**Background**

Small fabrication shops weld long fillet joints by hand, and the result depends on how steadily the welder walks the torch. They want a cordless magnetic carriage that drives along the joint and carries their own MIG/MAG torch. It will be sold from a catalogue, ready to use on plate as it lies in the shop. It is a middle-priced machine: cost matters, but a stalled weld costs the customer more. We expect to build 300 a year.

**Goals**

- Follow the joint between a level steel plate and an upright one at least 60 mm high, in either direction, without a track.
- Travel at a set, readable speed from 5 to 110 cm/min.
- Pull 150 N at chassis height. Carry and drag 8 kg of 25 mm torch hose.
- Hold a torch neck of 16 to 22 mm, with a load of 1.5 kg, aimed at the root at 45 degrees.
- Take the torch at either end, changed over without tools, so that seams can be run close to an obstacle.
- Let the welder correct torch height and distance by at least 15 mm each while the carriage runs.
- Run for 3 hours on one charge.

**Constraints**

- Power comes from an 18 V slide-on tool battery.
- At most 400 mm long, 250 mm deep and 220 mm high, without torch and hose support.
- At most 10 kg with battery and hose support.
- One person must free it from the plate with no more than 150 N.
- It must pass over spatter 3 mm high and work on plate at 100 °C, among weld dust and sparks.
- No welding current may pass from the torch into the carriage.
- The stop must cut the motor's supply directly, not through software.

The designer's answer:

**Staying down, and coming off again**

Two demands pull against each other. The carriage must grip well enough to pull 150 N, yet one person must free it with 150 N. I start there.

Magnetic wheels are the obvious choice, but steel on steel at a friction of 0.2 would need 750 N of hold for that pull, and the rims would collect spatter. I take rubber tyres at about 0.6 and fixed magnets between the axles: two 60 x 20 x 10 mm NdFeB blocks under a 10 mm steel yoke. A 1 mm aluminium skin covers them and the belly clears the plate by 4 mm, so the gap is 5 mm. I estimate 390 N of pull, still to be tested. With a weight of nearly 90 N the wheels carry about 480 N, and the tyres slip near 0.6 x 480 = 288 N.

If only one axle drove, it would have half of that, 144 N, which is too little. So both axles drive.

A switchable magnet would ease removal, but it adds a moving iron circuit. Tilting does the job. The handle is 177.5 mm above the plate and the axles lie 44 mm from the middle, so a push along the seam lifts one axle at 480 x 44 / 177.5 = 119 N. A straight lift takes the full 480 N.

The hose is the worse case. Its support holds it 280 mm up and 23 mm outside an axle, so the carriage rears at (480 x 44 - 80 x 23) / 280 = 69 N. Eight kilograms of hose drag 47 to 55 N at a friction of 0.6 to 0.7. With the torch at the same end, its 15 N acts 132 mm outside the axle, and at 100 °C the magnets lose about a sixth of their pull: (415 x 44 - 80 x 23 - 15 x 132) / 280 = 52 N. That isn't enough, and a snag pulls harder, so a short strap ties the hose to a 5 mm steel lug on the chassis, 43 mm above the plate.

**Getting the motor in**

The wheels are 60 mm across, so 150 N needs 4.5 N m at the axles, and 110 cm/min is 5.8 rpm. I choose an 18 V planetary gearmotor giving 3.5 N m at 16 rpm. With its shaft it is 136.5 mm long. The chassis cavity is 132 x 78 mm and both axles cross it, so the motor cannot lie down. It stands upright in the control box, and a 17:32 bevel pair turns the corner. That gives 3.5 x 32/17 x 0.97, less 0.5 for belt and seals, or 5.9 N m. Top speed asks 11 rpm of the motor; at 14 V, with the battery nearly flat, it has at most 16 x 14/18 = 12.4 at its rated torque.

The tooth force is 3.5 N m / 9.2 mm = 380 N, acting 21 mm from the gearbox face. I don't want the gearbox to carry all of that, so the pinion runs in its own 6802 bearing, 6.6 mm from the mesh. Both gears are case-hardened 16MnCr5. Two round nuts on the axle set the backlash, and the gear dips 6 mm into grease.

A 9 mm toothed belt on 20-tooth pulleys drives the second axle. Half of 4.5 N m at 15.9 mm is 141 N; the belt is good for 300 N. A dog-point screw drives each pulley, at 2.25 N m / 6.5 mm = 346 N, or 36 MPa in its 3.5 mm point. Two springs of 56 N press a roller on the upper run, which bends by 28 degrees at each side: 112 / (2 sin 28°) = 119 N of tension. The tight run then carries 119 + 141 / 2 = 190 N. When the carriage reverses, the upper run becomes the tight one and would lift a sprung roller, so a screw locks the tightener once it is set.

Each C45 axle runs in two 6001 bearings. Each takes about 120 N from its wheel, besides the forces of belt and gears. The axles are built up on the bench and enter the chassis from below through 13 mm slots.

**Following the upright plate**

A laid track would guide well, but it is one more thing to set up. Two 30 mm brass rollers, 96 mm apart, run on the upright plate instead, and two disc magnets draw them to it with an estimated 70 N. The holder's top is 50.5 mm above the plate.

**Aiming the torch**

To serve either end, I fit a complete slide unit at each, and one clamp that moves between them. A knurled screw jams the clamp's T-slot on the bracket, so no tool is needed. Moving the slides themselves would save parts but lose their setting.

Each unit has a vertical and a horizontal stage. Dovetails would need fitted gibs and trap dust. I use bought 8 mm ground pins in PTFE-lined bushings, with an M8 x 1 screw: one turn moves the torch 1 mm, and the thread holds itself. A 31 mm block in a 52 mm pocket leaves 21 mm of travel. With the holder swung out, the torch's 15 N acts up to 117 mm from the middle of the vertical pins, 1.76 N m, which puts about 92 N on bushing centres 19 mm apart. Disc springs take up the screw's end play. The whole unit, with its slotted bar, also slides about 23 mm along the chassis end.

The bracket's shank turns in phenolic bushes, which are meant to keep welding current out of the carriage. The hose hangs from a post clamped to the handle, so most of its weight stays off the slides.

**Making 300 a year**

No press tool or casting pattern pays at this volume. Chassis, plates and slides are milled or cut from aluminium, mostly 6061; shafts and sleeves are turned; covers are laser-cut and bent from steel, which stands sparks. The box is a length of extruded profile. The one mould is for the silicone tyres, which are formed directly on their hubs.

**Power and stop**

The battery feeds a 3 A fuse directly under its socket. The lead runs under the motor plate, through one clip, and up to the board behind the panel. The centred toggle is the stop: the motor bridge gets its supply only through that switch. The bridge limits current to 1.4 A, to keep the torque within the gearbox's brief 5 N m. Encoder feedback holds the speed, and three digits show it. The torch hose is the only line that crosses a moving joint.

**Assembly and service**

The axles and belt go into the chassis first, then bearings, tightener and wheels. The motor plate is built up with motor, pinion and box, and dowelled on. Backlash is set through the open underside before the bottom plate with its magnets closes it. Covers, rollers, panel and slides follow. The slides stand in front of the front cover's screws. To retension the belt, take off both slide units, two screws each, then the hose lug and the front cover; slacken the lock screw and tighten it again.

**Check against the brief**

The model still lacks the changes that this list asks for before release: a second place for the torch holder, swivel stops on the posts, and a cure for the swing at a snagged hose.

- Upright plate of 60 mm: met, at 50.5 mm. Tracking in both directions: to be tested, also with 8 kg of hose on its strap.
- Speed: 110 cm/min met by calculation at 18 V, with 16 rpm against 11. At 14 V the margin is too thin to count on; the motor's speed there has to be taken from its curve. At 5 cm/min the motor itself turns at only about 180 rpm; smoothness to be tested.
- Pull of 150 N at chassis height: met, with 5.9 N m / 0.03 m = 197 N, or about 180 N after rolling losses.
- 8 kg of hose: missed without the strap, 55 N against 52 N on hot plate, so every run needs it; a snagged hose would rear the carriage sooner still. With the strap, to be tested, since the margin rests on the magnets' estimated pull. The strap is left out of the model; it is packed with the carriage and tied so short that the hose above it stays slack. The lug then takes the pull 43 mm up: rearing takes (415 x 44 - 80 x 23 - 15 x 132) / 43 = 336 N, while the motor, limited to 5 N m, pulls no more than (5 x 32/17 x 0.97 - 0.5) / 0.03 = 288 N. The lug's eye is 95 mm in front of the middle, so the hose turns the carriage away from the upright plate: with 55 x 0.095 = 5.2 N m in an ordinary run and up to 288 x 0.095 = 27 N m at a snag. The roller magnets hold only about 70 x 0.048 = 3.4 N m, and the tyres' sideways grip must take the rest. At a snag the tyres are already near slipping, so the carriage is likely to swing off the upright plate. Before release the eye must move nearer the middle, or the drive must cut out at a snag; how far, or at what pull, has to be worked out. Whether the rollers keep to the upright plate against either pull is to be tested.
- Necks of 16 to 22 mm: met; the jaws stand 2.6 to 11.1 mm apart, and at 22 mm their M5 screws still hold in 7.4 mm of thread. Holding 1.5 kg without the tilt joint slipping: to be tested.
- 45 degrees: missed with a straight torch. The slides' limits give 23 to 44 degrees, from atan(51/119.5) to atan(95/98.5). A 45 degree swan neck clamped upright meets it. For a straight one the holder needs a second place before release, with the tilt axis about 25 mm lower and clear of the slide: at mid travel it is now 109 mm up but at most 84.5 mm from the upright plate. The present place must stay, since the lowered jaws would sit on the swan neck's bend. Lowering the post alone won't do: its 30 mm swivel block would run 7.5 mm into the distance bar. How to carry the block past bar and slide has to be worked out.
- Either end without tools: met, once both brackets have been set to their angle; that takes a hex key.
- Adjustment of 15 mm: met, 21 mm on both axes.
- 3 hours: met by calculation, 5.2 Ah / 1.17 A = 4.4 h.
- Size: met, against 400 x 250 x 220 mm. It is 361 mm long with a 22 mm neck, and under 380 with both holders swung out; 228 deep with the slides fully forward; 194 high.
- Mass: met, at about 8.9 kg of 10 kg.
- Release: 119 N against 150 N by calculation, if the gearing keeps the wheels from rolling; if not, they need a lock. With the hose on, push towards its post's end: the other way takes (480 x 44 + 80 x 111) / 177.5 = 169 N. To be tested with the real magnets.
- Spatter of 3 mm: 4 mm of clearance on unloaded tyres; to be tested, since the silicone gives under the magnets' pull.
- Plate at 100 °C: the magnets are rated for 150 °C and the tyres are silicone; belt, grease and electronics are to be tested, and so is the sealing against weld dust.
- Torch insulation: missed. The bushes are to be tested, but at the end of its swivel, the bracket, its screw or the torch can touch a slide or the box and bridge the bushes, so before release each post needs a stop that ends the swivel short of that, at any setting of tilt and slides. The angles have to be worked out: with the horizontal slide drawn right back, the knurled screw meets the vertical frame after about 16 degrees, and a torch laid low may leave less.
- Direct stop: met. There is no brake; whether the gearing alone holds the carriage is to be tested.
- Middle price: not costed; parts and hours have to be priced before release.

One dependency remains: the socket's contacts must be matched to the battery we buy.

design.py (build123d, millimetres) builds the pieces and their assembly, and ends with product, the parts list, where each made piece names the folder of its shop programs. Its other words: bodies: what moves as one, the first standing still; joins: how the copies of a body hold; joints: a tree, each at 0 in the pose drawn; stops: copies that meet at the end of a range; couples: gears, screws, belts and cables; rolls: how it runs on the floor; springs: their two ends; cables: drawn only; order: each copy with the way it comes from, and how far; show: about six seconds of the product at work; along: threaded on before the wire is fixed; carries: the load of its use; yearly: how many are made in a year; spec: the ratings, loads, sizes and flows of such a product; drives: what moves each axis; tools: tool points with their payload. Part 1 of 4:

FILE: design.py
"""Cordless magnetic fillet-welding carriage with two cross slides and a cable anchor."""

from math import atan2, cos, degrees, hypot, pi, radians, sin, sqrt, tan
from typing import NamedTuple

from build123d import *


XP, XN, YP, YN, ZP, ZN = (1, 0, 0), (-1, 0, 0), (0, 1, 0), (0, -1, 0), (0, 0, 1), (0, 0, -1)
BOTH = (-1, 1)
UP = (Align.CENTER, Align.CENTER, Align.MIN)
CUT = Mode.SUBTRACT

# ---------------------------------------------------------------- standards
PITCH = {3: 0.5, 4: 0.7, 5: 0.8, 6: 1, 8: 1.25}  # ISO 261 coarse
CLEARANCE = {3: 3.4, 4: 4.5, 5: 5.5, 6: 6.6, 8: 9}  # ISO 273 medium
SUNK_HEAD = 2.24  # ISO 10642: head over thread diameter
CAP_HEADS = {4: (7, 3), 5: (8.5, 4)}  # ISO 4762: head and key
BUTTON_HEADS = {3: (5.7, 2), 4: (7.6, 2.5), 5: (9.5, 3), 6: (10.5, 4)}  # ISO 7380: head and key
LEAD_IN = 0.3
CHAMFER = 0.5
DRILL_POINT = 0.3  # of the diameter, at 118 degrees
REAM_STOCK = 0.2
DOWEL_PRESS = 0.02  # dowel holes are reamed so much under


class Bore(NamedTuple):
    """One line of a hole table. kind: drill, flat, ream or tap; mouth: the countersink; recess: the counterbore and its depth."""
    at: tuple
    into: tuple
    d: float
    depth: float
    kind: str = "drill"
    through: bool = True
    mouth: float = 0
    recess: tuple = (0, 0)
    pitch: float = 0

    @property
    def pilot(self):
        """The drill that goes first, and how deep its full diameter reaches."""
        less, more = {"tap": (self.pitch, 2 * self.pitch), "ream": (REAM_STOCK, 0.6)}.get(self.kind, (0, 0))
        step = 0.05 if self.d <= 13 else 0.25
        return round(step * round((self.d - less) / step), 2), self.depth + more


def tapped(at, into, d, depth, through=False, pitch=0):
    return Bore(at, into, d, depth, "tap", through, d + 2 * LEAD_IN, pitch=pitch or PITCH[d])


def reamed(at, into, d, depth, through=True, recess=(0, 0)):
    return Bore(at, into, d, depth, "ream", through, d + 2 * LEAD_IN, recess)


def cleared(at, into, screw, depth, recess=(0, 0)):
    return Bore(at, into, CLEARANCE[screw], depth, recess=recess)


def sunk(at, into, screw, depth, recess=(0, 0)):
    return Bore(at, into, CLEARANCE[screw], depth, mouth=SUNK_HEAD * screw, recess=recess)


def stepped(start, *steps, edge=CHAMFER):
    """The outside (r, z) of a turned piece from its steps (diameter, end) or (diameter, end, chamfer), with the outer corners chamfered."""
    sizes, points = [0, *(step[0] for step in steps), 0], []
    for k, (d, end, *own) in enumerate(steps):
        before, after = (min(own[0] if own else edge, (d - other) / 2) * (d - other > 0.5) for other in (sizes[k], sizes[k + 2]))
        points += [(d / 2 - before, start), (d / 2, start + before), (d / 2, end - after), (d / 2 - after, end)]
        start = end
    return list(dict.fromkeys((round(r, 4), round(z, 4)) for r, z in points))


# ---------------------------------------------------------------- running gear
WHEEL_D, WHEEL_W, WHEEL_Y = 60, 15, 52
AXLE_X, AXLE_Z = 44, WHEEL_D / 2
HUB_D, HUB_DISH, HUB_WEB = 50, 42, 10
SQUARE, SQUARE_PILOT, SQUARE_PLAY = 9, 9.3, 0.05
BEARING_BORE, BEARING_D, BEARING_W = 12, 28, 8  # 6001
BEARING_SEAT = BEARING_D - 0.01  # M7
BEARING_Y = 38.5  # inner face
RING_Y = BEARING_Y + BEARING_W
RING_GROOVE_D, RING_GROOVE_W = 29.4, 1.3  # DIN 472 for a 28 bore
JOURNAL_D = BEARING_BORE + 0.01  # k6
JOURNAL_END, AXLE_END = WHEEL_Y - 0.5, WHEEL_Y + HUB_WEB - 0.5
AXLE_TIP_D, AXLE_WAIST_D, AXLE_D = 11.4, 14.7, 16  # the rear nut passes over the waist, whose end is the shoulder of a 6001
SPACER_D = 17
SPACER_OUTSIDE = stepped(0, (SPACER_D, WHEEL_Y - RING_Y), edge=LEAD_IN)
SPACER_BORE = 12.2
HUB_OUTSIDE = stepped(0, (HUB_D, WHEEL_W), edge=0)

BELT_PITCH, BELT_TEETH, BELT_W = 5, 57, 9  # HTD 285-5M-9
BELT_BACK, BELT_CORD, BELT_TOOTH_R, BELT_TOOTH_SINK = 1.74, 0.57, 1.5, 0.56  # HTD 5M profile
BELT_SLOPE = 28  # of the upper run under the tightener
PULLEY_TEETH, PULLEY_FACE, PULLEY_GROOVE = 20, 11, 3.2
PULLEY_R = PULLEY_TEETH * BELT_PITCH / (2 * pi)
PULLEY_D = 2 * (PULLEY_R - BELT_CORD)
PULLEY_TIP_R = 0.5  # ISO 13050 H5M: clears the fillets at the roots of the belt's teeth
GROOVE_CENTRE = Vector(PULLEY_D / 2 - BELT_TOOTH_SINK, 0)
PULLEY_Y, PULLEY_L, PULLEY_BORE, PULLEY_HUB_D = -36.5, 21, 13, 24
FLANGE_D, FLANGE_T = 35, 1.5
PULLEY_SCREW_AT, DOG_D, DOG_DEPTH = 17, 3.6, 2
BELT_Y = PULLEY_Y + (PULLEY_FACE + FLANGE_T) / 2
DRIVE_PULLEY_OUTSIDE = stepped(0, (PULLEY_D, PULLEY_FACE), (FLANGE_D, PULLEY_FACE + FLANGE_T), (PULLEY_HUB_D, PULLEY_L), edge=LEAD_IN)
IDLE_PULLEY_OUTSIDE = stepped(0, (FLANGE_D, FLANGE_T), (PULLEY_D, PULLEY_FACE + FLANGE_T), (PULLEY_HUB_D, PULLEY_L), edge=LEAD_IN)
AXLE_SLEEVE_OUTSIDE = stepped(0, (SPACER_D, BEARING_Y + PULLEY_Y), edge=LEAD_IN)
AXLE_SLEEVE_BORE = 13.25
PULLEY_HOLES = [Bore((PULLEY_HUB_D / 2, 0, PULLEY_SCREW_AT), XN, 5, 6.5, "tap", pitch=PITCH[5])]

MOTOR_Y = 15  # apex of the bevel pair
MODULE, PINION_TEETH, GEAR_TEETH = 1.25, 17, 32  # module
BEVEL_FACE, PRESSURE_ANGLE, BACKLASH, ROOT_CENTRE = 6, 20, 0.14, 0.85
CONE_DISTANCE = MODULE * hypot(PINION_TEETH, GEAR_TEETH) / 2
PINION_SHOULDER, PINION_SCREW_AT, PINION_BACK = 21.5, 29.5, 33.5  # from the apex
PINION_SHOULDER_D, PINION_HUB_D, MOTOR_SHAFT_D, MOTOR_FLAT = 17.5, 14.8, 8, 3
PINION_BEARING_BORE, PINION_BEARING_D, PINION_BEARING_W = 15, 24, 5  # 6802
PINION_JOURNAL_D, PINION_SEAT_D = PINION_BEARING_BORE + 0.01, PINION_BEARING_D - 0.01  # k6, M7
GEAR_FRONT, GEAR_RIM, GEAR_BACK, GEAR_HUB_D = 9, 13.5, 23, 28  # from the apex
PINION_HOLES = [Bore((PINION_HUB_D / 2, 0, PINION_SCREW_AT), XN, 5, 4.5, "tap", pitch=PITCH[5])]
KEY_W, KEY_H, KEY_D, KEY_SEAT, KEYWAY_TO = 3, 5, 13, 3.8, 9.4  # DIN 6888 3 x 5
KEY_Y = MOTOR_Y - (GEAR_FRONT + GEAR_BACK) / 2
KEY_CENTRE = AXLE_D / 2 - KEY_SEAT + KEY_D / 2
NUT_D, NUT_T, NUT_PITCH, NUT_HOLE_AT = 25, 7, 1, 4  # M16 x 1, round; a pin turns it and a set screw locks it
NUT_OUTSIDE = stepped(0, (NUT_D, NUT_T), edge=LEAD_IN)
NUT_HOLES = [Bore((NUT_D / 2, 0, NUT_HOLE_AT), XN, 3, 5, "tap", pitch=PITCH[3]),
             *(Bore((x * NUT_D / 2, y * NUT_D / 2, NUT_HOLE_AT), (-x, -y, 0), 3, 2.5, through=False) for x, y, _ in (YP, XN, YN))]
AXLE_THREADS = [(PULLEY_Y + PULLEY_L, KEY_Y - 5), (KEY_Y + 15, KEY_Y + 5)]  # start and run-out
AXLE_FRONT = [(AXLE_TIP_D, -JOURNAL_END), (JOURNAL_D, 0.5 - BEARING_Y), (PULLEY_BORE - 0.03, PULLEY_Y + PULLEY_L)]
AXLE_REAR = [(JOURNAL_D, JOURNAL_END), (AXLE_TIP_D, AXLE_END)]
DRIVE_AXLE_OUTSIDE = stepped(-AXLE_END, *AXLE_FRONT, (AXLE_D, AXLE_THREADS[0][1]), (AXLE_D - 0.03, AXLE_THREADS[1][1]),
                             (AXLE_D, AXLE_THREADS[1][0], NUT_PITCH), (AXLE_WAIST_D, BEARING_Y, LEAD_IN), *AXLE_REAR)
IDLE_AXLE_OUTSIDE = stepped(-AXLE_END, *AXLE_FRONT, (AXLE_D, BEARING_Y), *AXLE_REAR)
AXLE_END_HOLES = [tapped((0, 0, s * AXLE_END), (0, 0, -s), 4, 11.5) for s in BOTH]
DOG_HOLE = Bore((PULLEY_BORE / 2, 0, PULLEY_Y + PULLEY_SCREW_AT), XN, DOG_D, DOG_DEPTH, "flat", False)

# ---------------------------------------------------------------- chassis
GROUND_GAP, BOTTOM_T = 4, 5
CHASSIS_L, CHASSIS_W, CHASSIS_Z, CHASSIS_TOP = 152, 100, GROUND_GAP + BOTTOM_T, 63.5
END_X, SIDE_Y = CHASSIS_L / 2, CHASSIS_W / 2
END_WALL, SIDE_WALL, CAVITY_R = 10, 11, 10
AXLE_SLOT, SLOT_FLARE = 13, 1  # under each bearing seat: the axles go in complete
AXLE_SLOT_SIDE = [(AXLE_SLOT / 2 + SLOT_FLARE, CHASSIS_Z), (AXLE_SLOT / 2, CHASSIS_Z + SLOT_FLARE), (AXLE_SLOT / 2, AXLE_Z)]
RAIL, RAIL_Z, RAIL_GROOVE, RAIL_PLAY, RAIL_PITCH = 15, 23, 2, 0.2, 43  # the slotted bar in its groove
RAIL_X, RAIL_GROOVE_Z = END_X - RAIL_GROOVE, [RAIL_Z + s * (RAIL + RAIL_PLAY) / 2 for s in BOTH]
DECK_LEFT, DECK_T = -85, 5  # the motor plate, which overhangs under the control box
DECK_Z = CHASSIS_TOP + DECK_T
DECK_ROW = 45
DECK_SCREWS = [(x, s * DECK_ROW) for x in (-62, 0) for s in BOTH]
DECK_DOWELS = [(-51, s * DECK_ROW) for s in BOTH]
DECK_SUNK_SCREW = (62, 43.5)
PACK_X, SOCKET_SCREW_X = 42, 29
SOCKET_SCREWS = [(PACK_X + s * SOCKET_SCREW_X, y) for y in (9.5, -DECK_ROW) for s in BOTH]  # front pair over the chassis wall
COVER_SCREW_Y, COVER_SCREW_Z = 37, (39.5, 57.5)
BOTTOM_SCREWS = [(a * 66, b * 44) for a in BOTH for b in BOTH]
ROLLER_Z, BAR_SCREW_X = 35.5, 6
TIGHTENER_SCREW_X, TIGHTENER_SCREW_Z = 31, 56
CHASSIS_HOLES = [
    *(tapped((x, y, CHASSIS_TOP), ZN, 5, 12.5) for x, y in [*DECK_SCREWS, DECK_SUNK_SCREW, *SOCKET_SCREWS[1:]]),
    *(reamed((x, y, CHASSIS_TOP), ZN, 4 - DOWEL_PRESS, 7, False) for x, y in DECK_DOWELS),
    *(tapped((x, y, CHASSIS_Z), ZP, 5, 12.5) for x, y in BOTTOM_SCREWS),
    *(tapped((a * END_X, b * COVER_SCREW_Y, z), (-a, 0, 0), 5, 9) for a in BOTH for b in BOTH for z in COVER_SCREW_Z),
    *(tapped((a * RAIL_X, b * RAIL_PITCH / 2, RAIL_Z), (-a, 0, 0), 6, END_WALL - RAIL_GROOVE, True) for a in BOTH for b in BOTH),
    *(tapped((s * BAR_SCREW_X, SIDE_Y, ROLLER_Z), YN, 5, SIDE_WALL, True) for s in BOTH),
    *(sunk((s * TIGHTENER_SCREW_X, -SIDE_Y, TIGHTENER_SCREW_Z), YP, 5, SIDE_WALL) for s in BOTH)]

MAGNET_W, MAGNET_L, MAGNET_H, MAGNET_X, MAGNET_Y, MAGNET_FLOOR, MAGNET_PLAY = 20, 60, 10, 15, 6, 1, 0.3
MAGNET_RELIEF_R = 3
TONGUE_W, TONGUE_YS, TONGUE_TOP = AXLE_SLOT - 0.4, (SIDE_Y - SIDE_WALL + 0.3, RING_Y - 0.3), 11.5  # on the bottom plate; they shut the axle slots
WELL_L, WELL_W, WELL_WALL, WELL_FLOOR, WELL_Y = 32, 10, 1.5, 4, MOTOR_Y - GEAR_FRONT - 1  # the bevel gear dips 6 deep in its grease
YOKE_L, YOKE_W, YOKE_T, YOKE_SCREW_Y = 46, 60, 10, 18  # carries 1.05 mWb from one magnet to the other at 1.75 T
BOTTOM_HOLES = [*(sunk((x, y, 0), ZP, 5, BOTTOM_T) for x, y in BOTTOM_SCREWS), *(sunk((0, MAGNET_Y + s * YOKE_SCREW_Y, 0), ZP, 4, BOTTOM_T) for s in BOTH)]
YOKE_HOLES = [tapped((0, s * YOKE_SCREW_Y, 0), ZP, 4, YOKE_T, True) for s in BOTH]

# The tightener's two springs press its roller on the belt with 112 N, which tensions it to 120 N. A screw then locks it to the wall,
# so that the return run keeps 25 N at the rated torque in either direction
IDLER_D, IDLER_W, IDLER_BORE, IDLER_PLAY = 28, 10.5, 12, 0.2
IDLER_PITCH_R = IDLER_D / 2 + BELT_BACK - BELT_CORD
BELT_RUN = (AXLE_X - (PULLEY_R + IDLER_PITCH_R) * sin(radians(BELT_SLOPE))) / cos(radians(BELT_SLOPE))
BELT_DIP = (PULLEY_R + IDLER_PITCH_R) * (1 - cos(radians(BELT_SLOPE))) + BELT_RUN * sin(radians(BELT_SLOPE))
IDLER_Z, WALL_Y = AXLE_Z + PULLEY_R - BELT_DIP + IDLER_PITCH_R, SIDE_WALL - SIDE_Y
IDLER_OUTSIDE = stepped(0, (IDLER_D, IDLER_W), edge=LEAD_IN)
SLIDER_W, SLIDER_T, SLIDER_LOW, SLIDER_TOP, SLIDER_GAP, SLIDER_PLAY, SLIDER_LIFT = 52, 14.5, -7, 15, 30, 0.2, 1.5  # from the roller's axis
SLIDER_SIDE = [(SLIDER_W / 2 - 5, SLIDER_LOW), (SLIDER_W / 2, SLIDER_LOW + 5), (SLIDER_W / 2, SLIDER_TOP - 3.5), (SLIDER_W / 2 - 3.5, SLIDER_TOP)]
SLIDER_WEB = round(BELT_Y - WALL_Y - IDLER_W / 2 - IDLER_PLAY, 2)
STUD_SPIGOT, STUD_THREAD, STUD_SHOULDER = 8, 5, SLIDER_WEB + IDLER_W + 2 * IDLER_PLAY  # the roller's pin
STUD_OUTSIDE = stepped(LEAD_IN, (STUD_SPIGOT + 0.03, SLIDER_WEB), (IDLER_BORE - 0.1, STUD_SHOULDER), (16, STUD_SHOULDER + 2), edge=LEAD_IN)
LOCK_SLOT_L = CLEARANCE[5] + 2 * SLIDER_LIFT  # in the chassis wall
SPRING_D, SPRING_WIRE, SPRING_COILS, SPRING_FITTED, SPRING_FREE, SPRING_X = 8, 1.2, 6, 15, 20, 20.5
SLIDER_HOLES = [reamed((0, SLIDER_WEB, 0), YN, STUD_SPIGOT, SLIDER_WEB),
                *(Bore((s * SPRING_X, BELT_Y - WALL_Y, SLIDER_TOP), ZN, SPRING_D + 0.5, SPRING_FITTED - SLIDER_LIFT, "flat", False) for s in BOTH)]
KEEPER_L, KEEPER_Z, KEEPER_TOP, KEEPER_R = 72, 49, 63, 3.25  # the tightener plate
KEEPER_ROOF = IDLER_Z + SLIDER_TOP + SLIDER_LIFT
KEEPER_HOLES = [tapped((s * TIGHTENER_SCREW_X, 0, TIGHTENER_SCREW_Z - KEEPER_Z), YP, 5, SLIDER_T, True) for s in BOTH]

# ---------------------------------------------------------------- covers
SHEET, BEND_R = 2.5, 2.5
BEND_OUT = SHEET + BEND_R
COVER_HEM, COVER_NOTCH_Z, COVER_ROOF_L, COVER_CORNER = 7.5, 33.5, 143, 2
COVER_X, COVER_HOLE = END_X + 0.15, 6  # inside the flanges, and their screw holes: room for the bends' scatter and the paint


class Cover(NamedTuple):
    """A wheel cover, measured outward from the carriage's middle: wall, notch, tip of the tabs and edge of the roof; then its height."""
    wall: float
    notch: float
    tip: float
    roof: float
    top: float

    @property
    def side(self):
        """The outline (y, z, radius) of each end flange, from the wall's foot to its head."""
        shoulder = self.top - BEND_OUT
        step = [(self.roof - 1, CHASSIS_TOP), (self.roof, shoulder)] if shoulder < CHASSIS_TOP else []
        corners = [(self.notch, COVER_HEM), (self.notch, COVER_NOTCH_Z), (self.tip, COVER_NOTCH_Z), (self.tip, CHASSIS_TOP)]
        return [(self.wall, COVER_HEM), *((y, z, COVER_CORNER) for y, z in corners), *step, (self.wall, shoulder)]


FRONT_COVER = Cover(83, 64, -30, 54, 67.5)
REAR_COVER = Cover(74.5, 51.5, 31, 52, 68.5)
HOSE_LUG_T, HOSE_EYE, HOSE_EYE_D = 5, (-58, 3.5), 10  # from the lower of the two screws that it shares with the front cover
HOSE_LUG_SIDE = [(12, -6.5, 3), (12, 24.5, 3), (-7, 24.5), (-69, 13.5, 8), (-69, -6.5, 8)]
HOSE_LUG_HOLES = [*(cleared((0, z - COVER_SCREW_Z[0], HOSE_LUG_T), ZN, 5, HOSE_LUG_T) for z in COVER_SCREW_Z),
                  Bore((*HOSE_EYE, HOSE_LUG_T), ZN, HOSE_EYE_D, HOSE_LUG_T, mouth=HOSE_EYE_D + 1)]
SHIELD_X, SHIELD_SIDE_X, SHIELD_Y, SHIELD_TOP, SHIELD_CORNER = 4, 87.5, 52, 149, 5  # the battery cover
SHIELD_FOOT_X, SHIELD_FOOT_Y, SHIELD_RELIEF, SHIELD_HEM = 76, 30, 5, DECK_Z + 0.5
SHIELD_SIDE = [(-SHIELD_FOOT_Y, 92, 10), (0, SHIELD_TOP - BEND_OUT, SHIELD_CORNER)]  # the sloping front edge
SHIELD_NOTCH = [(SHIELD_FOOT_Y + SHIELD_RELIEF, SHIELD_HEM), (SHIELD_FOOT_Y + SHIELD_RELIEF, 76, 1), (SHIELD_FOOT_Y, 76, 1)]
SHIELD_SCREWS = [(k * 25, 10) for k in (-1, 0, 1)]  # (x, z) on the socket's back
SHIELD_HOLES = [Bore((PACK_X + x, SHIELD_Y, DECK_Z + z), YN, COVER_HOLE, SHEET, mouth=SUNK_HEAD * 4) for x, z in SHIELD_SCREWS]

# ---------------------------------------------------------------- roller holder
HOLDER_L, HOLDER_W, HOLDER_H = 152, 29.5, 30
ROLLER_D, ROLLER_T, ROLLER_CROWN, ROLLER_BORE, ROLLER_X, ROLLER_Y = 30, 6.5, 3, 8.1, 48, 18.5
ROLLER_SLOT_L, ROLLER_SLOT_H, ROLLER_SLOT_DEPTH = 34, 6.8, 26.5
ROLLER_PIN_D, ROLLER_PIN_L, ROLLER_SET_Z = 8, 26, 9
KNOCK_OUT_D = 4  # under each roller pin, for a pin punch
HOLDER_SCREW_Z, HOLDER_NOTCH_W, HOLDER_NOTCH_DEPTH, HOLDER_DOWEL_X = 10, 12, 6, 70
BACKING_L, BACKING_T, BACKING_SEAT = 59, 8, 59.6  # the magnet plate
WALL_MAGNET_D, WALL_MAGNET_L, WALL_MAGNET_X = 20, 20, 17.5
BAR_W, BAR_H, BAR_T, BAR_COVER_SCREW_Z = 25, 50, REAR_COVER.wall - SHEET - SIDE_Y, 20
HOLDER_HOLES = [
    *(reamed((s * ROLLER_X, ROLLER_Y, HOLDER_H / 2), ZN, ROLLER_PIN_D, ROLLER_PIN_L, False) for s in BOTH),
    *(tapped((s * ROLLER_X, 0, ROLLER_SET_Z), YP, 5, ROLLER_Y - 3, True) for s in BOTH),
    *(reamed((s * HOLDER_DOWEL_X, 0, 0), YP, 5 - DOWEL_PRESS, 6, False) for s in BOTH),
    *(Bore((s * WALL_MAGNET_X, BACKING_T, 0), YP, WALL_MAGNET_D + 0.25, WALL_MAGNET_L + 0.2, "flat", False) for s in BOTH),
    *(cleared((0, BACKING_T, s * HOLDER_SCREW_Z), YP, 5, HOLDER_W - BACKING_T - HOLDER_NOTCH_DEPTH) for s in BOTH),
    tapped((0, BACKING_T, 0), YP, 5, 9),
    *(Bore((s * ROLLER_X, ROLLER_Y, HOLDER_H / 2), ZN, KNOCK_OUT_D, HOLDER_H) for s in BOTH)]
BACKING_SINK = 3.5
BACKING_HOLES = [sunk((0, 0, 0), ZP, 5, BACKING_T, (12, BACKING_SINK)), *(cleared((0, s * HOLDER_SCREW_Z, 0), ZP, 5, BACKING_T) for s in BOTH)]
BAR_SINK = 11
BAR_HOLES = [*(cleared((s * BAR_SCREW_X, 0, BAR_T), ZN, 5, BAR_T, (9.5, BAR_SINK)) for s in BOTH),
             *(tapped((0, s * z, BAR_T), ZN, 5, 11) for s in BOTH for z in (HOLDER_SCREW_Z, BAR_COVER_SCREW_Z))]
REAR_COVER_HOLES = [*((0, ROLLER_Z + s * z, CLEARANCE[5]) for s in BOTH for z in (HOLDER_SCREW_Z, BAR_COVER_SCREW_Z)),
                    *((s * HOLDER_DOWEL_X, ROLLER_Z, 5.3) for s in BOTH)]

# ---------------------------------------------------------------- control box
BOX_X, BOX, BOX_H, BOX_R, LID_PITCH = -43, 80, 120, 6, 69
BOX_WALL, BOX_GUSSET, BOX_RIB_W, BOX_RIB_T, BOX_FILLET = 3, 13, 12, 10, 2
LID_Z = DECK_Z + BOX_H
LID_SCREWS = [(a * LID_PITCH / 2, b * LID_PITCH / 2) for a in BOTH for b in BOTH]
TAG_L, TAG_W, TAG_T, TAG_R = 49, 31, 0.5, 1.5  # the rating plate
RIVETS = [(a * 21.5, b * 12.5) for a in BOTH for b in BOTH]
LID_HOLES = [Bore((x, y, SHEET), ZN, 2, SHEET) for x, y in RIVETS]
PANEL_W, PANEL_H, PANEL_T, PANEL_R, PANEL_Z, OVERLAY_T = 68, 93, 2, 5, 136, 0.5
PANEL_FACE = PANEL_T + OVERLAY_T
PANEL_SCREWS = [(a * 29, b * 41.5) for a in BOTH for b in BOTH]
WINDOW_W, WINDOW_H, WINDOW_R = 52, 77, 4.5  # in the box, behind the panel
DISPLAY_AT, KNOB_AT, TOGGLE_AT = 25, -1.5, -27.5  # above the panel's middle
DIGIT_W, DIGIT_H, DIGIT_T = 10, 13, 8
DISPLAY_WINDOW = (3 * DIGIT_W + 0.6, DIGIT_H + 0.6)
LENS_W, LENS_H, LENS_T, LENS_R, LENS_PLAY = 35, 18, 1.5, 3, 0.5  # shuts the window against weld dust
POT_BUSH, TOGGLE_BUSH = 7, 12
POT_TAB_AT, POT_TAB, TOGGLE_PEG_AT, TOGGLE_PEG, PEG_H, PEG_PLAY = 5.2, 1.6, 9.5, 2.3, 1.5, 0.4  # keep both from turning in the panel
TICKS, TICK_STEP, TICK_FROM, TICK_TO, TICK_W, TICK_DEPTH = 11, 30, 13, 15, 0.2, 0.3
BOARD_W, BOARD_H, BOARD_T, BOARD_R, BOARD_AT, BOARD_POT_HOLE = 50, 55, 1.6, 3, 9.5, 15
BOARD_SCREWS = [(a * 21, b * 23.5) for a in BOTH for b in BOTH]
STANDOFF_D, STANDOFF_L = 4.2, 10
PANEL_HOLES = [Bore((x, BOARD_AT + y, PANEL_T), ZN, STANDOFF_D, PANEL_T) for x, y in BOARD_SCREWS]
POT_DEPTH, TOGGLE_DEPTH, TOGGLE_LUG, TOGGLE_PIVOT = 15, 19, 9, 4
O_RING_GAP = 1.75  # under the knob's skirt, for a cord of 2
KNOB_SCREW = Bore((10, 0, 7.5), XN, 3, 8, "tap", pitch=PITCH[3])
# JST XH headers, no two alike: ways, x, y on the board
SOCKETS = {"battery": (2, -19, 14), "motor": (6, -7.5, -23), "knob": (3, 18, -14.5), "toggle": (4, -17.5, 5.5)}
XH_PITCH, XH_TOP = 2.5, 9.8
HANDLE_D, HANDLE_L, HANDLE_Y, HANDLE_Z = 22, 80, -21.5, 177.5
LUG_T, LUG_NOSE_R, LUG_R, LUG_SCREW_Z = 5, 10, 7.5, (178.5, 153.5)  # the handle's flange
HANDLE_SPIGOT = 12
HANDLE_OUTSIDE = stepped(1.5 - LUG_T, (HANDLE_SPIGOT - 0.1, 0), (HANDLE_D - 0.05, HANDLE_L), edge=1)
LUG_HOLES = [Bore((0, 0, LUG_T), ZN, HANDLE_SPIGOT, LUG_T), *(sunk((-HANDLE_Y, z - HANDLE_Z, LUG_T), ZN, 5, LUG_T) for z in LUG_SCREW_Z)]
BOX_HOLES = [*(tapped((x, y, BOX_H), ZN, 5, 9) for x, y in LID_SCREWS), *(tapped((x, y, 0), ZP, 5, 12.5) for x, y in LID_SCREWS),
             *(tapped((x, -BOX / 2, PANEL_Z - DECK_Z + z), YP, 3, 9.5, True) for x, z in PANEL_SCREWS),
             *(tapped((BOX / 2, 0, z - DECK_Z), XN, 5, BOX_RIB_T, True) for z in LUG_SCREW_Z)]

GEARBOX_D, GEARBOX_L, MOTOR_D, MOTOR_END, ENCODER_D, ENCODER_END = 42, 46, 36, 101, 32, 113
MOTOR_PILOT_D, MOTOR_PILOT_L, MOTOR_PCD, MOTOR_SHAFT_L = 25, 2, 35, 23.5
MOTOR_TAB_X, MOTOR_TAB_Z, ENCODER_PLUG_Z, MOTOR_LEAD_R = 3, 97, 107, 21  # where its leads leave
MOTOR_SCREWS = [(a * MOTOR_PCD / sqrt(8), b * MOTOR_PCD / sqrt(8)) for a in BOTH for b in BOTH]
HOUSING_Z, HOUSING_D, HOUSING_NECK_D, HOUSING_NECK_L, HOUSING_BORE = AXLE_Z + PINION_SHOULDER, 43, 27.5, 3, 21.5  # of the pinion's bearing
HOUSING_H = CHASSIS_TOP - HOUSING_Z
HOUSING_OUTSIDE = stepped(0, (HOUSING_NECK_D, HOUSING_NECK_L), (HOUSING_D, HOUSING_H), (MOTOR_PILOT_D - 0.03, HOUSING_H + 2.5), edge=LEAD_IN)
HOUSING_INSIDE = [(PINION_SEAT_D / 2 + LEAD_IN, 0), (PINION_SEAT_D / 2, LEAD_IN), (PINION_SEAT_D / 2, PINION_BEARING_W),
                  (HOUSING_BORE / 2, PINION_BEARING_W), (HOUSING_BORE / 2, HOUSING_OUTSIDE[-1][1])]
HOUSING_HOLES = [*(cleared((x, y, HOUSING_NECK_L), ZP, 4, HOUSING_H - HOUSING_NECK_L) for x, y in MOTOR_SCREWS),
                 cleared((0, HOUSING_D / 2, PINION_SCREW_AT - PINION_SHOULDER), YN, 5, 12)]  # the last for the pinion's set screw
LEAD_Y, LEAD_UP_X, GROMMET_HOLE, WIRE_CLAMP_AT, WIRE_CLAMP_T = 22, -15, 12, (9, 30), 1.6  # the battery lead's way under the motor plate
PACK_PLUG_X, PACK_PLUG_Y = -10.5, 14  # x from the socket's middle, y from the carriage's; the lead's plug itself passes the motor plate
DECK_HOLES = [
    *(cleared((x, y, DECK_T), ZN, 5, DECK_T) for x, y in [*DECK_SCREWS, *SOCKET_SCREWS[1:]]),
    *(reamed((x, y, DECK_T), ZN, 4.03, DECK_T) for x, y in DECK_DOWELS),
    sunk((*DECK_SUNK_SCREW, DECK_T), ZN, 5, DECK_T),
    tapped((*SOCKET_SCREWS[0], DECK_T), ZN, 5, DECK_T, True),
    Bore((PACK_X + PACK_PLUG_X, PACK_PLUG_Y, 0), ZP, 16, DECK_T, mouth=17), Bore((LEAD_UP_X, LEAD_Y, DECK_T), ZN, GROMMET_HOLE, DECK_T),
    *(sunk((BOX_X + x, y, 0), ZP, 5, DECK_T) for x, y in LID_SCREWS),
    *(cleared((x - AXLE_X, MOTOR_Y + y, DECK_T), ZN, 4, DECK_T) for x, y in MOTOR_SCREWS),
    tapped((*WIRE_CLAMP_AT, 0), ZP, 4, DECK_T, True)]

# ---------------------------------------------------------------- battery and socket (heights above the motor plate)
SOCKET_W, SOCKET_H, SOCKET_FRONT, SOCKET_REAR, SOCKET_BOW, SOCKET_R = 74, 20, -80, SHIELD_Y - SHEET, 8, 6
CHANNEL_W, CHANNEL_FLOOR, CHANNEL_END, UNDERCUT_W, UNDERCUT_H, UNDERCUT_END, UNDERCUT_R = 42, 10, 28, 47, 5, 22, 4
NOTCH_W, NOTCH_Y, NOTCH_L, STEP_Y, STEP_FLOOR = 47, -54, 8, -69, 2
SOCKET_FILLET, NOTCH_R = 2.2, 1.6  # the cutter's corners
SCOOP_W, SCOOP_Y, SCOOP_FLOOR = 28, -61, 6
TERMINAL_W, TERMINAL_Y, TERMINAL_TOP = 30, -24, 18.5
CODING_X, CODING_W, CODING_FLOOR, CODING_END = 4.7, 3, 11, CHANNEL_END - 1  # the grooves for the pack's two ribs
SLIT_L, SLIT_Z, SLIT_H, SLIT_DEPTH, SLIT_R = CHANNEL_W - 1, 13.5, 1.5, 7, 10  # across the terminal block's face
BLADE_X, BLADE_Y, BLADE_L, BLADE_T, BLADE_TOP, BLADE_SLOT = (TERMINAL_W + CHANNEL_W) / 4, 9, 14, 0.8, 15.5, 1.5  # one in each rail way
LEG_Y, LEG_W, LEG_L, LEG_HOLE = 4, 1.5, 3, 2  # a blade's solder legs
TERMINAL_BOARD_W, TERMINAL_BOARD_L, TERMINAL_BOARD_SEAT, TERMINAL_BOARD_PLAY = 44, 22, 5.5, 1  # under the socket's floor
TERMINAL_SCREWS = [(s * 10.5, -6) for s in BOTH]  # from the board's middle
BLADE_SIDE = [*((LEG_Y + y, z) for y, z in ((-LEG_W / 2, 0), (-LEG_W / 2, -LEG_L), (LEG_W / 2, -LEG_L), (LEG_W / 2, 0))), (BLADE_L / 2, 0),
              (BLADE_L / 2, BLADE_TOP - TERMINAL_BOARD_SEAT - 2), (BLADE_L / 2 - 2, BLADE_TOP - TERMINAL_BOARD_SEAT)]
CONTACT_W, CONTACT_L, CONTACT_ZS, CONTACT_MOUTH = 2.6, 9, (11.3, 16.8), 1.6  # sunk in the pack's rails
SOCKET_SCREW_SEAT = 7
REBATE_X, REBATE_Y, REBATE_H, REBATE_R = SHIELD_FOOT_X - PACK_X - 0.5, -SHIELD_FOOT_Y - 5, SHEET + 0.5, 5.5  # the cover's foot slides in under it
SOCKET_HOLES = [*(cleared((x - PACK_X, y, SOCKET_H), ZN, 5, SOCKET_H, (9, SOCKET_H - SOCKET_SCREW_SEAT)) for x, y in SOCKET_SCREWS),
                *(tapped((x, SOCKET_REAR, z), YN, 4, 15) for x, z in SHIELD_SCREWS),
                *(tapped((x, BLADE_Y + y, TERMINAL_BOARD_SEAT), ZP, 3, 7.5) for x, y in TERMINAL_SCREWS),
                Bore((PACK_PLUG_X, PACK_PLUG_Y, TERMINAL_BOARD_SEAT), ZP, 7, 2.5, "flat", False)]  # room for the header's pins
PACK_W, PACK_FRONT, PACK_REAR, PACK_BOW, PACK_R, PACK_TOP, PACK_EDGE = 77, -79.5, 43, 9, 6, 71, 3
PACK_PLAY, PACK_RIM = 0.3, 10
PACK_SEAM = [(PACK_FRONT - 1, 48.5), (-29, 48.5), (17, 27), (PACK_REAR + 1, 27)]
PACK_BUTTON, PACK_BUTTON_Y, PACK_BUTTON_Z = 19, -51, 37
PACK_SCREWS, PACK_WELL_D = [(24, -73.5, z) for z in (30, 59)], 7  # the floors of their wells, in the right front corner
GAUGE_KEY, GAUGE_LAMPS, GAUGE_Z = (-17, -6), (-5.5, 17), (12, 19.5)

# ---------------------------------------------------------------- cross slides (frames: x along the travel, z from the open face)
RAIL_L, RAIL_SLOT_L, RAIL_SLOT_W, RAIL_MIDDLE = 98, 31, 7, 2.5
GUIDE_W, GUIDE_H, GUIDE_T, GUIDE_CORNER = 55, 73, 5, 1
SLIDE_Y, SLIDE_Z, SLIDE_GAP, TRAVEL = RAIL_MIDDLE - RAIL_PITCH / 2, 74, 0.5, 21
BASE_RANGE = (-RAIL_MIDDLE - (RAIL_SLOT_L - 6) / 2, (RAIL_PITCH - BUTTON_HEADS[6][0] - GUIDE_W) / 2 - SLIDE_Y)  # the slot's end; the rear screw's head
RAIL_STEP_L, RAIL_STEP_H = 9.5, 5.2  # the bar's rear end passes over the wheel cover
RAIL_RELIEF_L, RAIL_RELIEF_H = 11, 2  # its front end passes the tyre
FRAME_L, FRAME_W, FRAME_T, FRAME_END = 70, 55, 20, 9
POCKET_L, POCKET_W, POCKET_DEPTH, DOGBONE_R = FRAME_L - 2 * FRAME_END, 48, 15.5, 4
DOGBONE_X = POCKET_L / 2 - 1
PIN_D, PIN_Y, PIN_Z = 8, 11, 7.5
GUIDE_PIN_D = PIN_D - 0.02  # f7, as the bushings ask; the pins line themselves up in their H7 holes before the set screws are tightened
BLOCK_L, BLOCK_W, BLOCK_T, BLOCK_SCREW = POCKET_L - TRAVEL, 47, 15, 19.5
BUSH_D, BUSH_L, BUSH_BORE = 10, 12, PIN_D + 0.02  # ISO 3547, 8 x 10 x 12; 7.99 to 8.055 when pressed in
FEED_D, FEED_PITCH, FEED_L, STEM_D, STEM_END = 8, 1, 50, 6, 36  # M8 x 1
THRUST_D, THRUST_T = 11, 1.6  # the feed screw's collar, which runs on the sleeve's end
FEED_RELIEF_D, FEED_RELIEF_L = 6.4, 2.5  # DIN 76 B
FEED_THREAD_END = -FRAME_END - FEED_RELIEF_L
WASHER_T, DISC_H = 1.6, (0.98, 0.9)  # the large and the small disc springs as fitted, about 110 N; 1.05 and 0.95 high when free
SLEEVE_D, SLEEVE_L, SLEEVE_SPIGOT = 15, 12, 12
HANDWHEEL_D, HANDWHEEL_L, HANDWHEEL_CUP, HANDWHEEL_WEB = 22, 25, 16, 13
HANDWHEEL_AT = [SLEEVE_L + WASHER_T + 2 * height for height in DISC_H]
STEM_THREAD, STEM_JOURNAL = SLEEVE_L + 1, STEM_D - 0.04
FEED_OUTSIDE = stepped(-FRAME_END - FEED_L, (FEED_D, FEED_THREAD_END), (FEED_RELIEF_D, -FRAME_END), (THRUST_D, THRUST_T - FRAME_END),
                       (STEM_JOURNAL, STEM_THREAD), (STEM_D, STEM_END), edge=LEAD_IN)
SLEEVE_OUTSIDE = [*stepped(THRUST_T - FRAME_END, (SLEEVE_SPIGOT + 0.03, 0), (SLEEVE_D, SLEEVE_L), edge=LEAD_IN)[:-2],
                  (SLEEVE_D / 2, SLEEVE_L - 1), (SLEEVE_D / 2 - 1, SLEEVE_L)]
SPRING_SEAT_OUTSIDE, SPRING_SEAT_BORE = stepped(0, (12, WASHER_T), (8, WASHER_T + 1.8), edge=0.1), 6.1  # centres both large disc springs
HANDWHEEL_OUTSIDE = stepped(0, (HANDWHEEL_D, HANDWHEEL_L), edge=1)
SET_SCREWS = [(a * (FRAME_L - FRAME_END) / 2, b * PIN_Y) for a in BOTH for b in BOTH]
POST, POST_L, STRUT_L, POST_SCREW_PITCH, POST_SINK = 15, 41, 32, 20, 7.5  # the strut is the distance bar
POST_SCREWS = [(STRUT_L + s * POST_SCREW_PITCH) / 2 for s in BOTH]
FRAME_HOLES = [*(reamed((FRAME_L / 2, s * PIN_Y, PIN_Z), XN, PIN_D, FRAME_L) for s in BOTH),
               reamed((FRAME_L / 2, 0, PIN_Z), XN, SLEEVE_SPIGOT, FRAME_END),
               *(tapped((x, y, FRAME_T), ZN, 5, FRAME_T - PIN_Z - 3, True) for x, y in SET_SCREWS)]
LIFT_FRAME_HOLES = [*FRAME_HOLES, *(sunk((s * BLOCK_SCREW, 0, POCKET_DEPTH), ZP, 5, FRAME_T - POCKET_DEPTH) for s in BOTH)]
CROSS_FRAME_HOLES = [*FRAME_HOLES, *(tapped((-FRAME_L / 2, k * POST_SCREW_PITCH, FRAME_T - POST / 2), XP, 5, FRAME_END, True) for k in (-1, 0, 1))]
BLOCK_HOLES = [*(reamed((BLOCK_L / 2, s * PIN_Y, PIN_Z + SLIDE_GAP), XN, BUSH_D, BLOCK_L) for s in BOTH),
               tapped((BLOCK_L / 2, 0, PIN_Z + SLIDE_GAP), XN, FEED_D, BLOCK_L, True, FEED_PITCH),
               *(tapped((0, s * BLOCK_SCREW, 0), ZP, 5, BLOCK_T, True) for s in BOTH)]
RAIL_HOLES = [tapped((k * RAIL_PITCH, 0, RAIL), ZN, 5, RAIL, True) for k in (-1, 0, 1)]
GUIDE_HOLES = [*(sunk((s * RAIL_PITCH / 2, 0, GUIDE_T), ZN, 5, GUIDE_T) for s in BOTH),
               *(sunk((s * BLOCK_SCREW, SLIDE_Z - RAIL_Z, 0), ZP, 5, GUIDE_T) for s in BOTH)]
STRUT_HOLES = [cleared((0, POST / 2, z), YN, 5, POST) for z in POST_SCREWS]
POST_HOLES = [cleared((0, POST / 2, z), YN, 5, POST, (9, POST_SINK)) for z in POST_SCREWS]

# ---------------------------------------------------------------- torch holder
SPIGOT_D, SPIGOT_L, SPIGOT_NECK_D, SPIGOT_NECK_L, SWIVEL_SCREW_Z = 10, 11.3, 8, 5.5, 7
SPIGOT_OUTSIDE = [((SPIGOT_D - 0.04) / 2, POST_L), *stepped(POST_L, (SPIGOT_D - 0.04, POST_L + SPIGOT_L), edge=LEAD_IN)[2:]]
SWIVEL_T, SWIVEL_W, SWIVEL_H, TILT_Z = 20, 30, 35, 20
KEEP_SCREW_GAP = 0.2  # the front swivel screw is set once, clear of the neck, and only keeps the block on; the rear one locks it
SHANK_D, SHANK_L, TILT_SLEEVE_D, TILT_SLEEVE_BORE, TILT_SLIT, SHIM_T = 10, 22.5, 17, 13, 1, 1  # the sleeve's wall spreads the screw's force over the bushes
COLLAR_D, COLLAR_T, COLLAR_SEAT_D, BRACKET_GAP = 21.5, 1.5, 22, 1  # two collared bushes insulate bracket, clamp and torch from the carriage
COLLAR_SEATS = (SHIM_T + COLLAR_T, COLLAR_T - BRACKET_GAP)  # their depths, inboard and outboard
TILT_SLEEVE_L = SWIVEL_T - sum(COLLAR_SEATS) - 0.2
TILT_SLEEVE_OUTSIDE = stepped(0, (TILT_SLEEVE_D - 0.02, TILT_SLEEVE_L), edge=LEAD_IN)
INSULATOR_OUTSIDE = stepped(-COLLAR_T, (COLLAR_D, 0), (TILT_SLEEVE_BORE - 0.02, TILT_SLEEVE_L / 2), edge=LEAD_IN)
CLIP_GROOVE_D, CLIP_GROOVE_W, CLIP_GROOVE_AT = 9.6, 1.1, -SWIVEL_T - 1.1  # DIN 471 for a 10 shaft
SWIVEL_HOLES = [reamed((-SWIVEL_T / 2, 0, TILT_Z), XP, TILT_SLEEVE_D, SWIVEL_T, recess=(COLLAR_SEAT_D, COLLAR_SEATS[0])),
                Bore((SWIVEL_T / 2, 0, TILT_Z), XN, COLLAR_SEAT_D, COLLAR_SEATS[1], "flat", False),
                reamed((0, 0, 0), ZP, SPIGOT_D, TILT_Z - 2, False),
                *(tapped((0, s * SWIVEL_W / 2, SWIVEL_SCREW_Z), (0, -s, 0), 5, 11, True) for s in BOTH),
                tapped((0, 0, SWIVEL_H), ZN, 5, 8.5, True)]
BRACKET, BRACKET_PLATE, TEE_NECK, TEE_HEAD, TEE_UNDER, TEE_TOP = 30, 7.5, 14, 19, 11.5, 15
TEE_LEAD = 1  # chamfers on the ends of the T and of its slot
SEAT_W, SEAT_DEPTH, STOP_SCREW_AT = 9, 4, 11  # the notches in which a jaw's stop screw rests
SEAT_AT = STOP_SCREW_AT + (SEAT_W - CAP_HEADS[4][0]) / 2
SHANK_OUTSIDE = [*stepped(-SHANK_L, (SHANK_D - 0.03, 0))[:2], ((SHANK_D - 0.03) / 2, BRACKET_GAP)]
BRACKET_THREAD_L = 15
BRACKET_HOLES = [tapped((0, 0, -SHANK_L), ZP, 6, BRACKET_THREAD_L + 2),
                 cleared((0, 0, TEE_TOP), ZN, 6, TEE_TOP + SHANK_L - BRACKET_THREAD_L, (11, 2))._replace(through=False)]
JAW_W, JAW_H, JAW_T, JAW_BOSS_W, JAW_BACK = 50, 30, 17, 30, 25
JAW_LIP, JAW_MOUTH, JAW_SLOT_W, JAW_SLOT_T, JAW_FLOOR = 3, 14.3, 20.5, 4, 17.5
VEE, VEE_RELIEF_W, VEE_RELIEF, JAW_SCREW_X, JAW_SCREW_SEAT = 10, 3, 10.7, 18, 11.5
TORCH_D = 16  # the jaws take 16 to 22
JAW_GAP = TORCH_D * sqrt(2) - 2 * VEE
JAW_MOUTH_SIDE = [(JAW_MOUTH / 2 + out, s * z) for s in BOTH for out, z in ((0, JAW_H / 2 - TEE_LEAD), (TEE_LEAD, JAW_H / 2))[::s]]
JAW_FACE = TEE_UNDER - JAW_LIP + JAW_BACK
JAW_HOLES = [cleared((-JAW_SCREW_X, JAW_BACK, 0), YN, 5, JAW_BACK, (9, JAW_BACK - JAW_SCREW_SEAT)),
             Bore((JAW_SCREW_X, 0, 0), YP, 5, JAW_T, "tap", pitch=PITCH[5]),
             *(tapped((0, JAW_FLOOR, s * STOP_SCREW_AT), YN, 4, 10, True) for s in BOTH)]

# ---------------------------------------------------------------- cable anchor (from the handle's axis)
FOOT, FOOT_FRONT, FOOT_REAR, FOOT_SLIT = 30, -52, 30, 2
MAST_D, MAST_Y, MAST_TOP, MAST_LEVER_Y, HANDLE_LEVER_Y = 22, -25, 89, -44, 21
SADDLE_L, SADDLE_W, SADDLE_T, SADDLE_SEAT, SADDLE_R, SWING_Y, SWING_SLOT_W, SWING_SLOT_FROM = 72, 30, 10, 2, 2, 27, 7.5, 16
MAST_OUTSIDE = stepped(-FOOT / 2, (MAST_D - 0.05, MAST_TOP))
MAST_HOLE = tapped((0, 0, MAST_TOP), ZN, 6, 14)
FOOT_CHEEK = (FOOT - FOOT_SLIT) / 2
FOOT_HOLES = [reamed((FOOT / 2, 0, 0), XN, HANDLE_D, FOOT), reamed((0, MAST_Y, FOOT / 2), ZN, MAST_D, FOOT),
              cleared((FOOT / 2, MAST_LEVER_Y, 0), XN, 6, FOOT_CHEEK)._replace(through=False),
              cleared((0, HANDLE_LEVER_Y, FOOT / 2), ZN, 6, FOOT_CHEEK)._replace(through=False),
              Bore((FOOT / 2, MAST_LEVER_Y, 0), XN, 6, FOOT, "tap", pitch=PITCH[6]),
              Bore((0, HANDLE_LEVER_Y, FOOT / 2), ZN, 6, FOOT, "tap", pitch=PITCH[6])]
SADDLE_HOLES = [sunk((0, 0, SADDLE_T), ZN, 6, SADDLE_T), Bore((0, 0, 0), ZP, MAST_D + 0.25, SADDLE_SEAT, "flat", False),
                *(reamed((SADDLE_W / 2, s * SWING_Y, SADDLE_T / 2), XN, 6 - DOWEL_PRESS, SADDLE_W) for s in BOTH)]
HOSE_D, HOSE_GRIPPED_D = 25, 23  # the cap closes to 13.5, and so grips hoses from 16 up
CAP_W, CAP_L, CAP_SLOPE, CAP_RISE, CAP_TIP_W, CAP_TAPER = 40, 74, 45, 14, 24, 12
CAP_Z = SADDLE_T + HOSE_GRIPPED_D / 2 * (1 + 1 / cos(radians(CAP_SLOPE))) - CAP_RISE  # its ears, above the saddle's underside

# ---------------------------------------------------------------- the user's torch (r, z from the clamp's middle)
TORCH_NECK = [(6.5, -105), (10, -88), (10, -45), (TORCH_D / 2, -43), (TORCH_D / 2, 92)]
TORCH_COLLAR = [(14, 92), (16.5, 95), (16.5, 100), (15.5, 102), (15.5, 150)]
TORCH_GRIP = [(15.5, 150), (15, 170, 100), (18.5, 205, 100), (17.5, 245, 100), (22, 285, 20), (22, 300)]
TORCH_TAIL = [(24, 300), (24, 308, 2), (19, 308), *((r, 312 + 10 * k + z) for k in range(5) for r, z in ((19, 0), (16.5, 1), (16.5, 4), (19, 5))), (14, 365)]
HOSE_ARCH = [([-95, -150, 535], [1, 0.5, 0]), ([-10, -43, 412], [0.1, 0.1, -1]), ([12, -56, 315], [0.6, -0.1, -0.8])]
HOSE_DROP = [([119, -73, 245], [0.55, -0.25, -0.8]), ([152, -108, 127], [0.15, -0.35, -0.9]), ([166, -168, 14], [0.1, -0.45, -0.9])]

# ---------------------------------------------------------------- settings, left and right
# The straight torch points at the root of the fillet. A 45 degree swan neck, clamped upright, meets it with the slides at mid travel.
BASE_SET, LIFT_SET, CROSS_SET, TILT_SET = (-6, 0), (-3, -10.5), (7, 3), (33, 27)
SWIVEL_RANGE = ([-38, 20], [-54, 38])  # until thumb screw, bracket or torch meets the slides or the box
TILT_LIMITS = ({"range": [-135, 69]}, {})  # a bare bracket turns all round; a torch meets the plate
ANCHOR_TILT, KNOB_SET = 10, 60

# ================================================================ features
def corners(points):
    """A face through points (u, v) or (u, v, corner radius)."""
    area = sum(a[0] * b[1] - b[0] * a[1] for a, b in zip(points, [*points[1:], points[0]]))
    with BuildSketch(mode=Mode.PRIVATE) as sketch:
        Polygon(*[p[:2] for p in (points if area > 0 else points[::-1])], align=None)
        for u, v, radius in (p for p in points if len(p) > 2):
            fillet(sketch.vertices().sort_by_distance((u, v, 0))[0], radius)
    return sketch.sketch


def prism(points, plane, start, end, mode=Mode.ADD):
    """Extrudes an outline along the plane's normal."""
    extrude(plane.offset(start) * corners(points), end - start, dir=plane.z_dir, mode=mode)


def block(xs, ys, zs, mode=Mode.ADD):
    with Locations(tuple(sum(pair) / 2 for pair in (xs, ys, zs))):
        Box(*(abs(b - a) for a, b in (xs, ys, zs)), mode=mode)


def spun(points, mode=Mode.ADD, at=Plane.XY):
    """Revolves a closed outline (r, z) about the plane's normal."""
    revolve(at * (Plane.XZ * corners(list(dict.fromkeys(points)))), Axis(at.origin, at.z_dir), mode=mode)


def turned(outside, bore=0, edge=LEAD_IN):
    """Revolves an outside (r, z), solid or with a chamfered bore."""
    r, z0, z1 = bore / 2, outside[0][1], outside[-1][1]
    spun([*outside, *([(r + edge, z1), (r, z1 - edge), (r, z0 + edge), (r + edge, z0)] if bore else [(0, z1), (0, z0)])])


def ring(bore, d, z0, z1, mode=Mode.ADD, at=Plane.XY):
    spun([(bore / 2, z0), (d / 2, z0), (d / 2, z1), (bore / 2, z1)], mode, at)


def drill(holes):
    """Cuts the holes of a table."""
    for hole in holes:
        r, (wide, floor), (pilot, reach) = hole.d / 2, hole.recess, hole.pilot
        mouth = max(hole.mouth / 2, r)
        points = [(0, 0), (wide / 2, 0), (wide / 2, floor), (mouth, floor), (r, floor + mouth - r), (r, hole.depth)]
        if hole.through or hole.kind == "flat":
            points += [(0, hole.depth)]
        else:
            points += [(pilot / 2, hole.depth), (pilot / 2, reach), (0, reach + DRILL_POINT * pilot)]
        spun(points, CUT, Plane(hole.at, z_dir=hole.into))


def hexagon(across, z0, z1, mode=Mode.ADD):
    with BuildSketch(Plane.XY.offset(z0), mode=Mode.PRIVATE) as sketch:
        RegularPolygon(across / 2, 6, major_radius=False)
    extrude(sketch.sketch, z1 - z0, mode=mode)


def half(size):
    return -size / 2, size / 2


def mirrored(side, middle=0):
    """A symmetric outline from its right side."""
    return [(middle + s * u, *rest) for s in (1, -1) for u, *rest in side[::s]]


def chamfered(width, length, edge):
    """A rectangle's outline with its corners cut off."""
    x, y = width / 2, length / 2
    return mirrored([(x - edge, -y), (x, edge - y), (x, y - edge), (x - edge, y)])


# ================================================================ chassis and drive
def make_chassis():
    with BuildPart() as p:
        with BuildSketch(Plane.XY.offset(CHASSIS_Z)):
            Rectangle(CHASSIS_L, CHASSIS_W)
            RectangleRounded(CHASSIS_L - 2 * END_WALL, CHASSIS_W - 2 * SIDE_WALL, CAVITY_R, mode=CUT)
        extrude(amount=CHASSIS_TOP - CHASSIS_Z)
        for a in BOTH:
            block((a * RAIL_X, a * END_X), half(CHASSIS_W), RAIL_GROOVE_Z, CUT)
            prism(mirrored(AXLE_SLOT_SIDE, a * AXLE_X), Plane.XZ, *half(CHASSIS_W), CUT)
            for b in BOTH:  # bearing seats, with lead-in and ring groove
                axis, r = Plane((a * AXLE_X, 0, AXLE_Z), z_dir=(0, b, 0)), BEARING_SEAT / 2
                spun([(0, 0), (r, 0), (r, SIDE_Y - CHAMFER), (r + CHAMFER, SIDE_Y), (0, SIDE_Y)], CUT, axis)
                ring(0, RING_GROOVE_D, RING_Y, RING_Y + RING_GROOVE_W, CUT, axis)
        with BuildSketch(Plane.XZ.offset(SIDE_Y)):
            with Locations((0, IDLER_Z)):
                SlotOverall(LOCK_SLOT_L, CLEARANCE[5], rotation=90)
        extrude(amount=-SIDE_WALL, mode=CUT)
        drill(CHASSIS_HOLES)
    return p.part


def make_bottom_plate():
    with BuildPart() as p:
        Box(CHASSIS_L, CHASSIS_W, BOTTOM_T, align=UP)
        for a in BOTH:
            for b in BOTH:
                block([a * AXLE_X + x for x in half(TONGUE_W)], [b * y for y in TONGUE_YS], (0, TONGUE_TOP))
        with BuildSketch(Plane((-AXLE_X, WELL_Y, 0))):
            SlotOverall(WELL_L + 2 * WELL_WALL, WELL_W + 2 * WELL_WALL)
        extrude(amount=TONGUE_TOP)
        with BuildSketch(Plane((-AXLE_X, WELL_Y, WELL_FLOOR))):
            SlotOverall(WELL_L, WELL_W)
        extrude(amount=TONGUE_TOP, mode=CUT)
        with BuildSketch(Plane((0, MAGNET_Y, MAGNET_FLOOR))):
            with GridLocations(2 * MAGNET_X, 0, 2, 1):
                Rectangle(MAGNET_W + MAGNET_PLAY, MAGNET_L + MAGNET_PLAY)
                with GridLocations(MAGNET_W - MAGNET_RELIEF_R, MAGNET_L - MAGNET_RELIEF_R, 2, 2):
                    Circle(MAGNET_RELIEF_R)
        extrude(amount=BOTTOM_T, mode=CUT)
        drill(BOTTOM_HOLES)
    return p.part


def make_magnet_yoke():
    with BuildPart() as p:
        with BuildSketch():
            RectangleRounded(YOKE_L, YOKE_W, COVER_CORNER)
        extrude(amount=YOKE_T)
        drill(YOKE_HOLES)
    return p.part


def make_motor_plate():
    with BuildPart() as p:
        block((DECK_LEFT, END_X), half(CHASSIS_W), (0, DECK_T))
        with Locations((-AXLE_X, MOTOR_Y, DECK_T)):
            CounterSinkHole(MOTOR_PILOT_D / 2, MOTOR_PILOT_D / 2 + CHAMFER, counter_sink_angle=90)
        drill(DECK_HOLES)
    return p.part


def make_pinion_housing():
    """Its spigot shares the motor's seat. Its bearing takes the tooth force and the thrust, and leaves the gearbox 160 N at its face."""
    with BuildPart() as p:
        spun([*HOUSING_OUTSIDE, *HOUSING_INSIDE[::-1]])
        drill(HOUSING_HOLES)
    return p.part


def axle_ends():
    """The squares that drive the wheels, the end threads, and the seat of the pulley's dog point."""
    for s in BOTH:
        with BuildSketch(Plane.XY.offset(s * JOURNAL_END), mode=Mode.PRIVATE) as waste:
            Circle(AXLE_D / 2)
            Rectangle(SQUARE - SQUARE_PLAY, SQUARE - SQUARE_PLAY, mode=CUT)
        extrude(waste.sketch, s * HUB_WEB, mode=CUT)
    drill([*AXLE_END_HOLES, DOG_HOLE])


def make_drive_axle():
    with BuildPart() as p:
        turned(DRIVE_AXLE_OUTSIDE)
        axle_ends()
        with Locations((KEY_CENTRE, 0, KEY_Y)):
            Cylinder(KEY_D / 2, KEY_W, rotation=(90, 0, 0), mode=CUT)
    return p.part


def make_idle_axle():
    with BuildPart() as p:
        turned(IDLE_AXLE_OUTSIDE)
        axle_ends()
    return p.part


def make_spacer_washer():
    with BuildPart() as p:
        turned(SPACER_OUTSIDE, SPACER_BORE)
    return p.part


def make_axle_sleeve():
    with BuildPart() as p:
        turned(AXLE_SLEEVE_OUTSIDE, AXLE_SLEEVE_BORE)
    return p.part


def make_wheel_hub():
    with BuildPart() as p:
        turned(HUB_OUTSIDE, SQUARE_PILOT, CHAMFER)
        ring(0, HUB_DISH, HUB_WEB, WHEEL_W, CUT)
        Box(SQUARE, SQUARE, HUB_WEB, align=UP, mode=CUT)
    return p.part
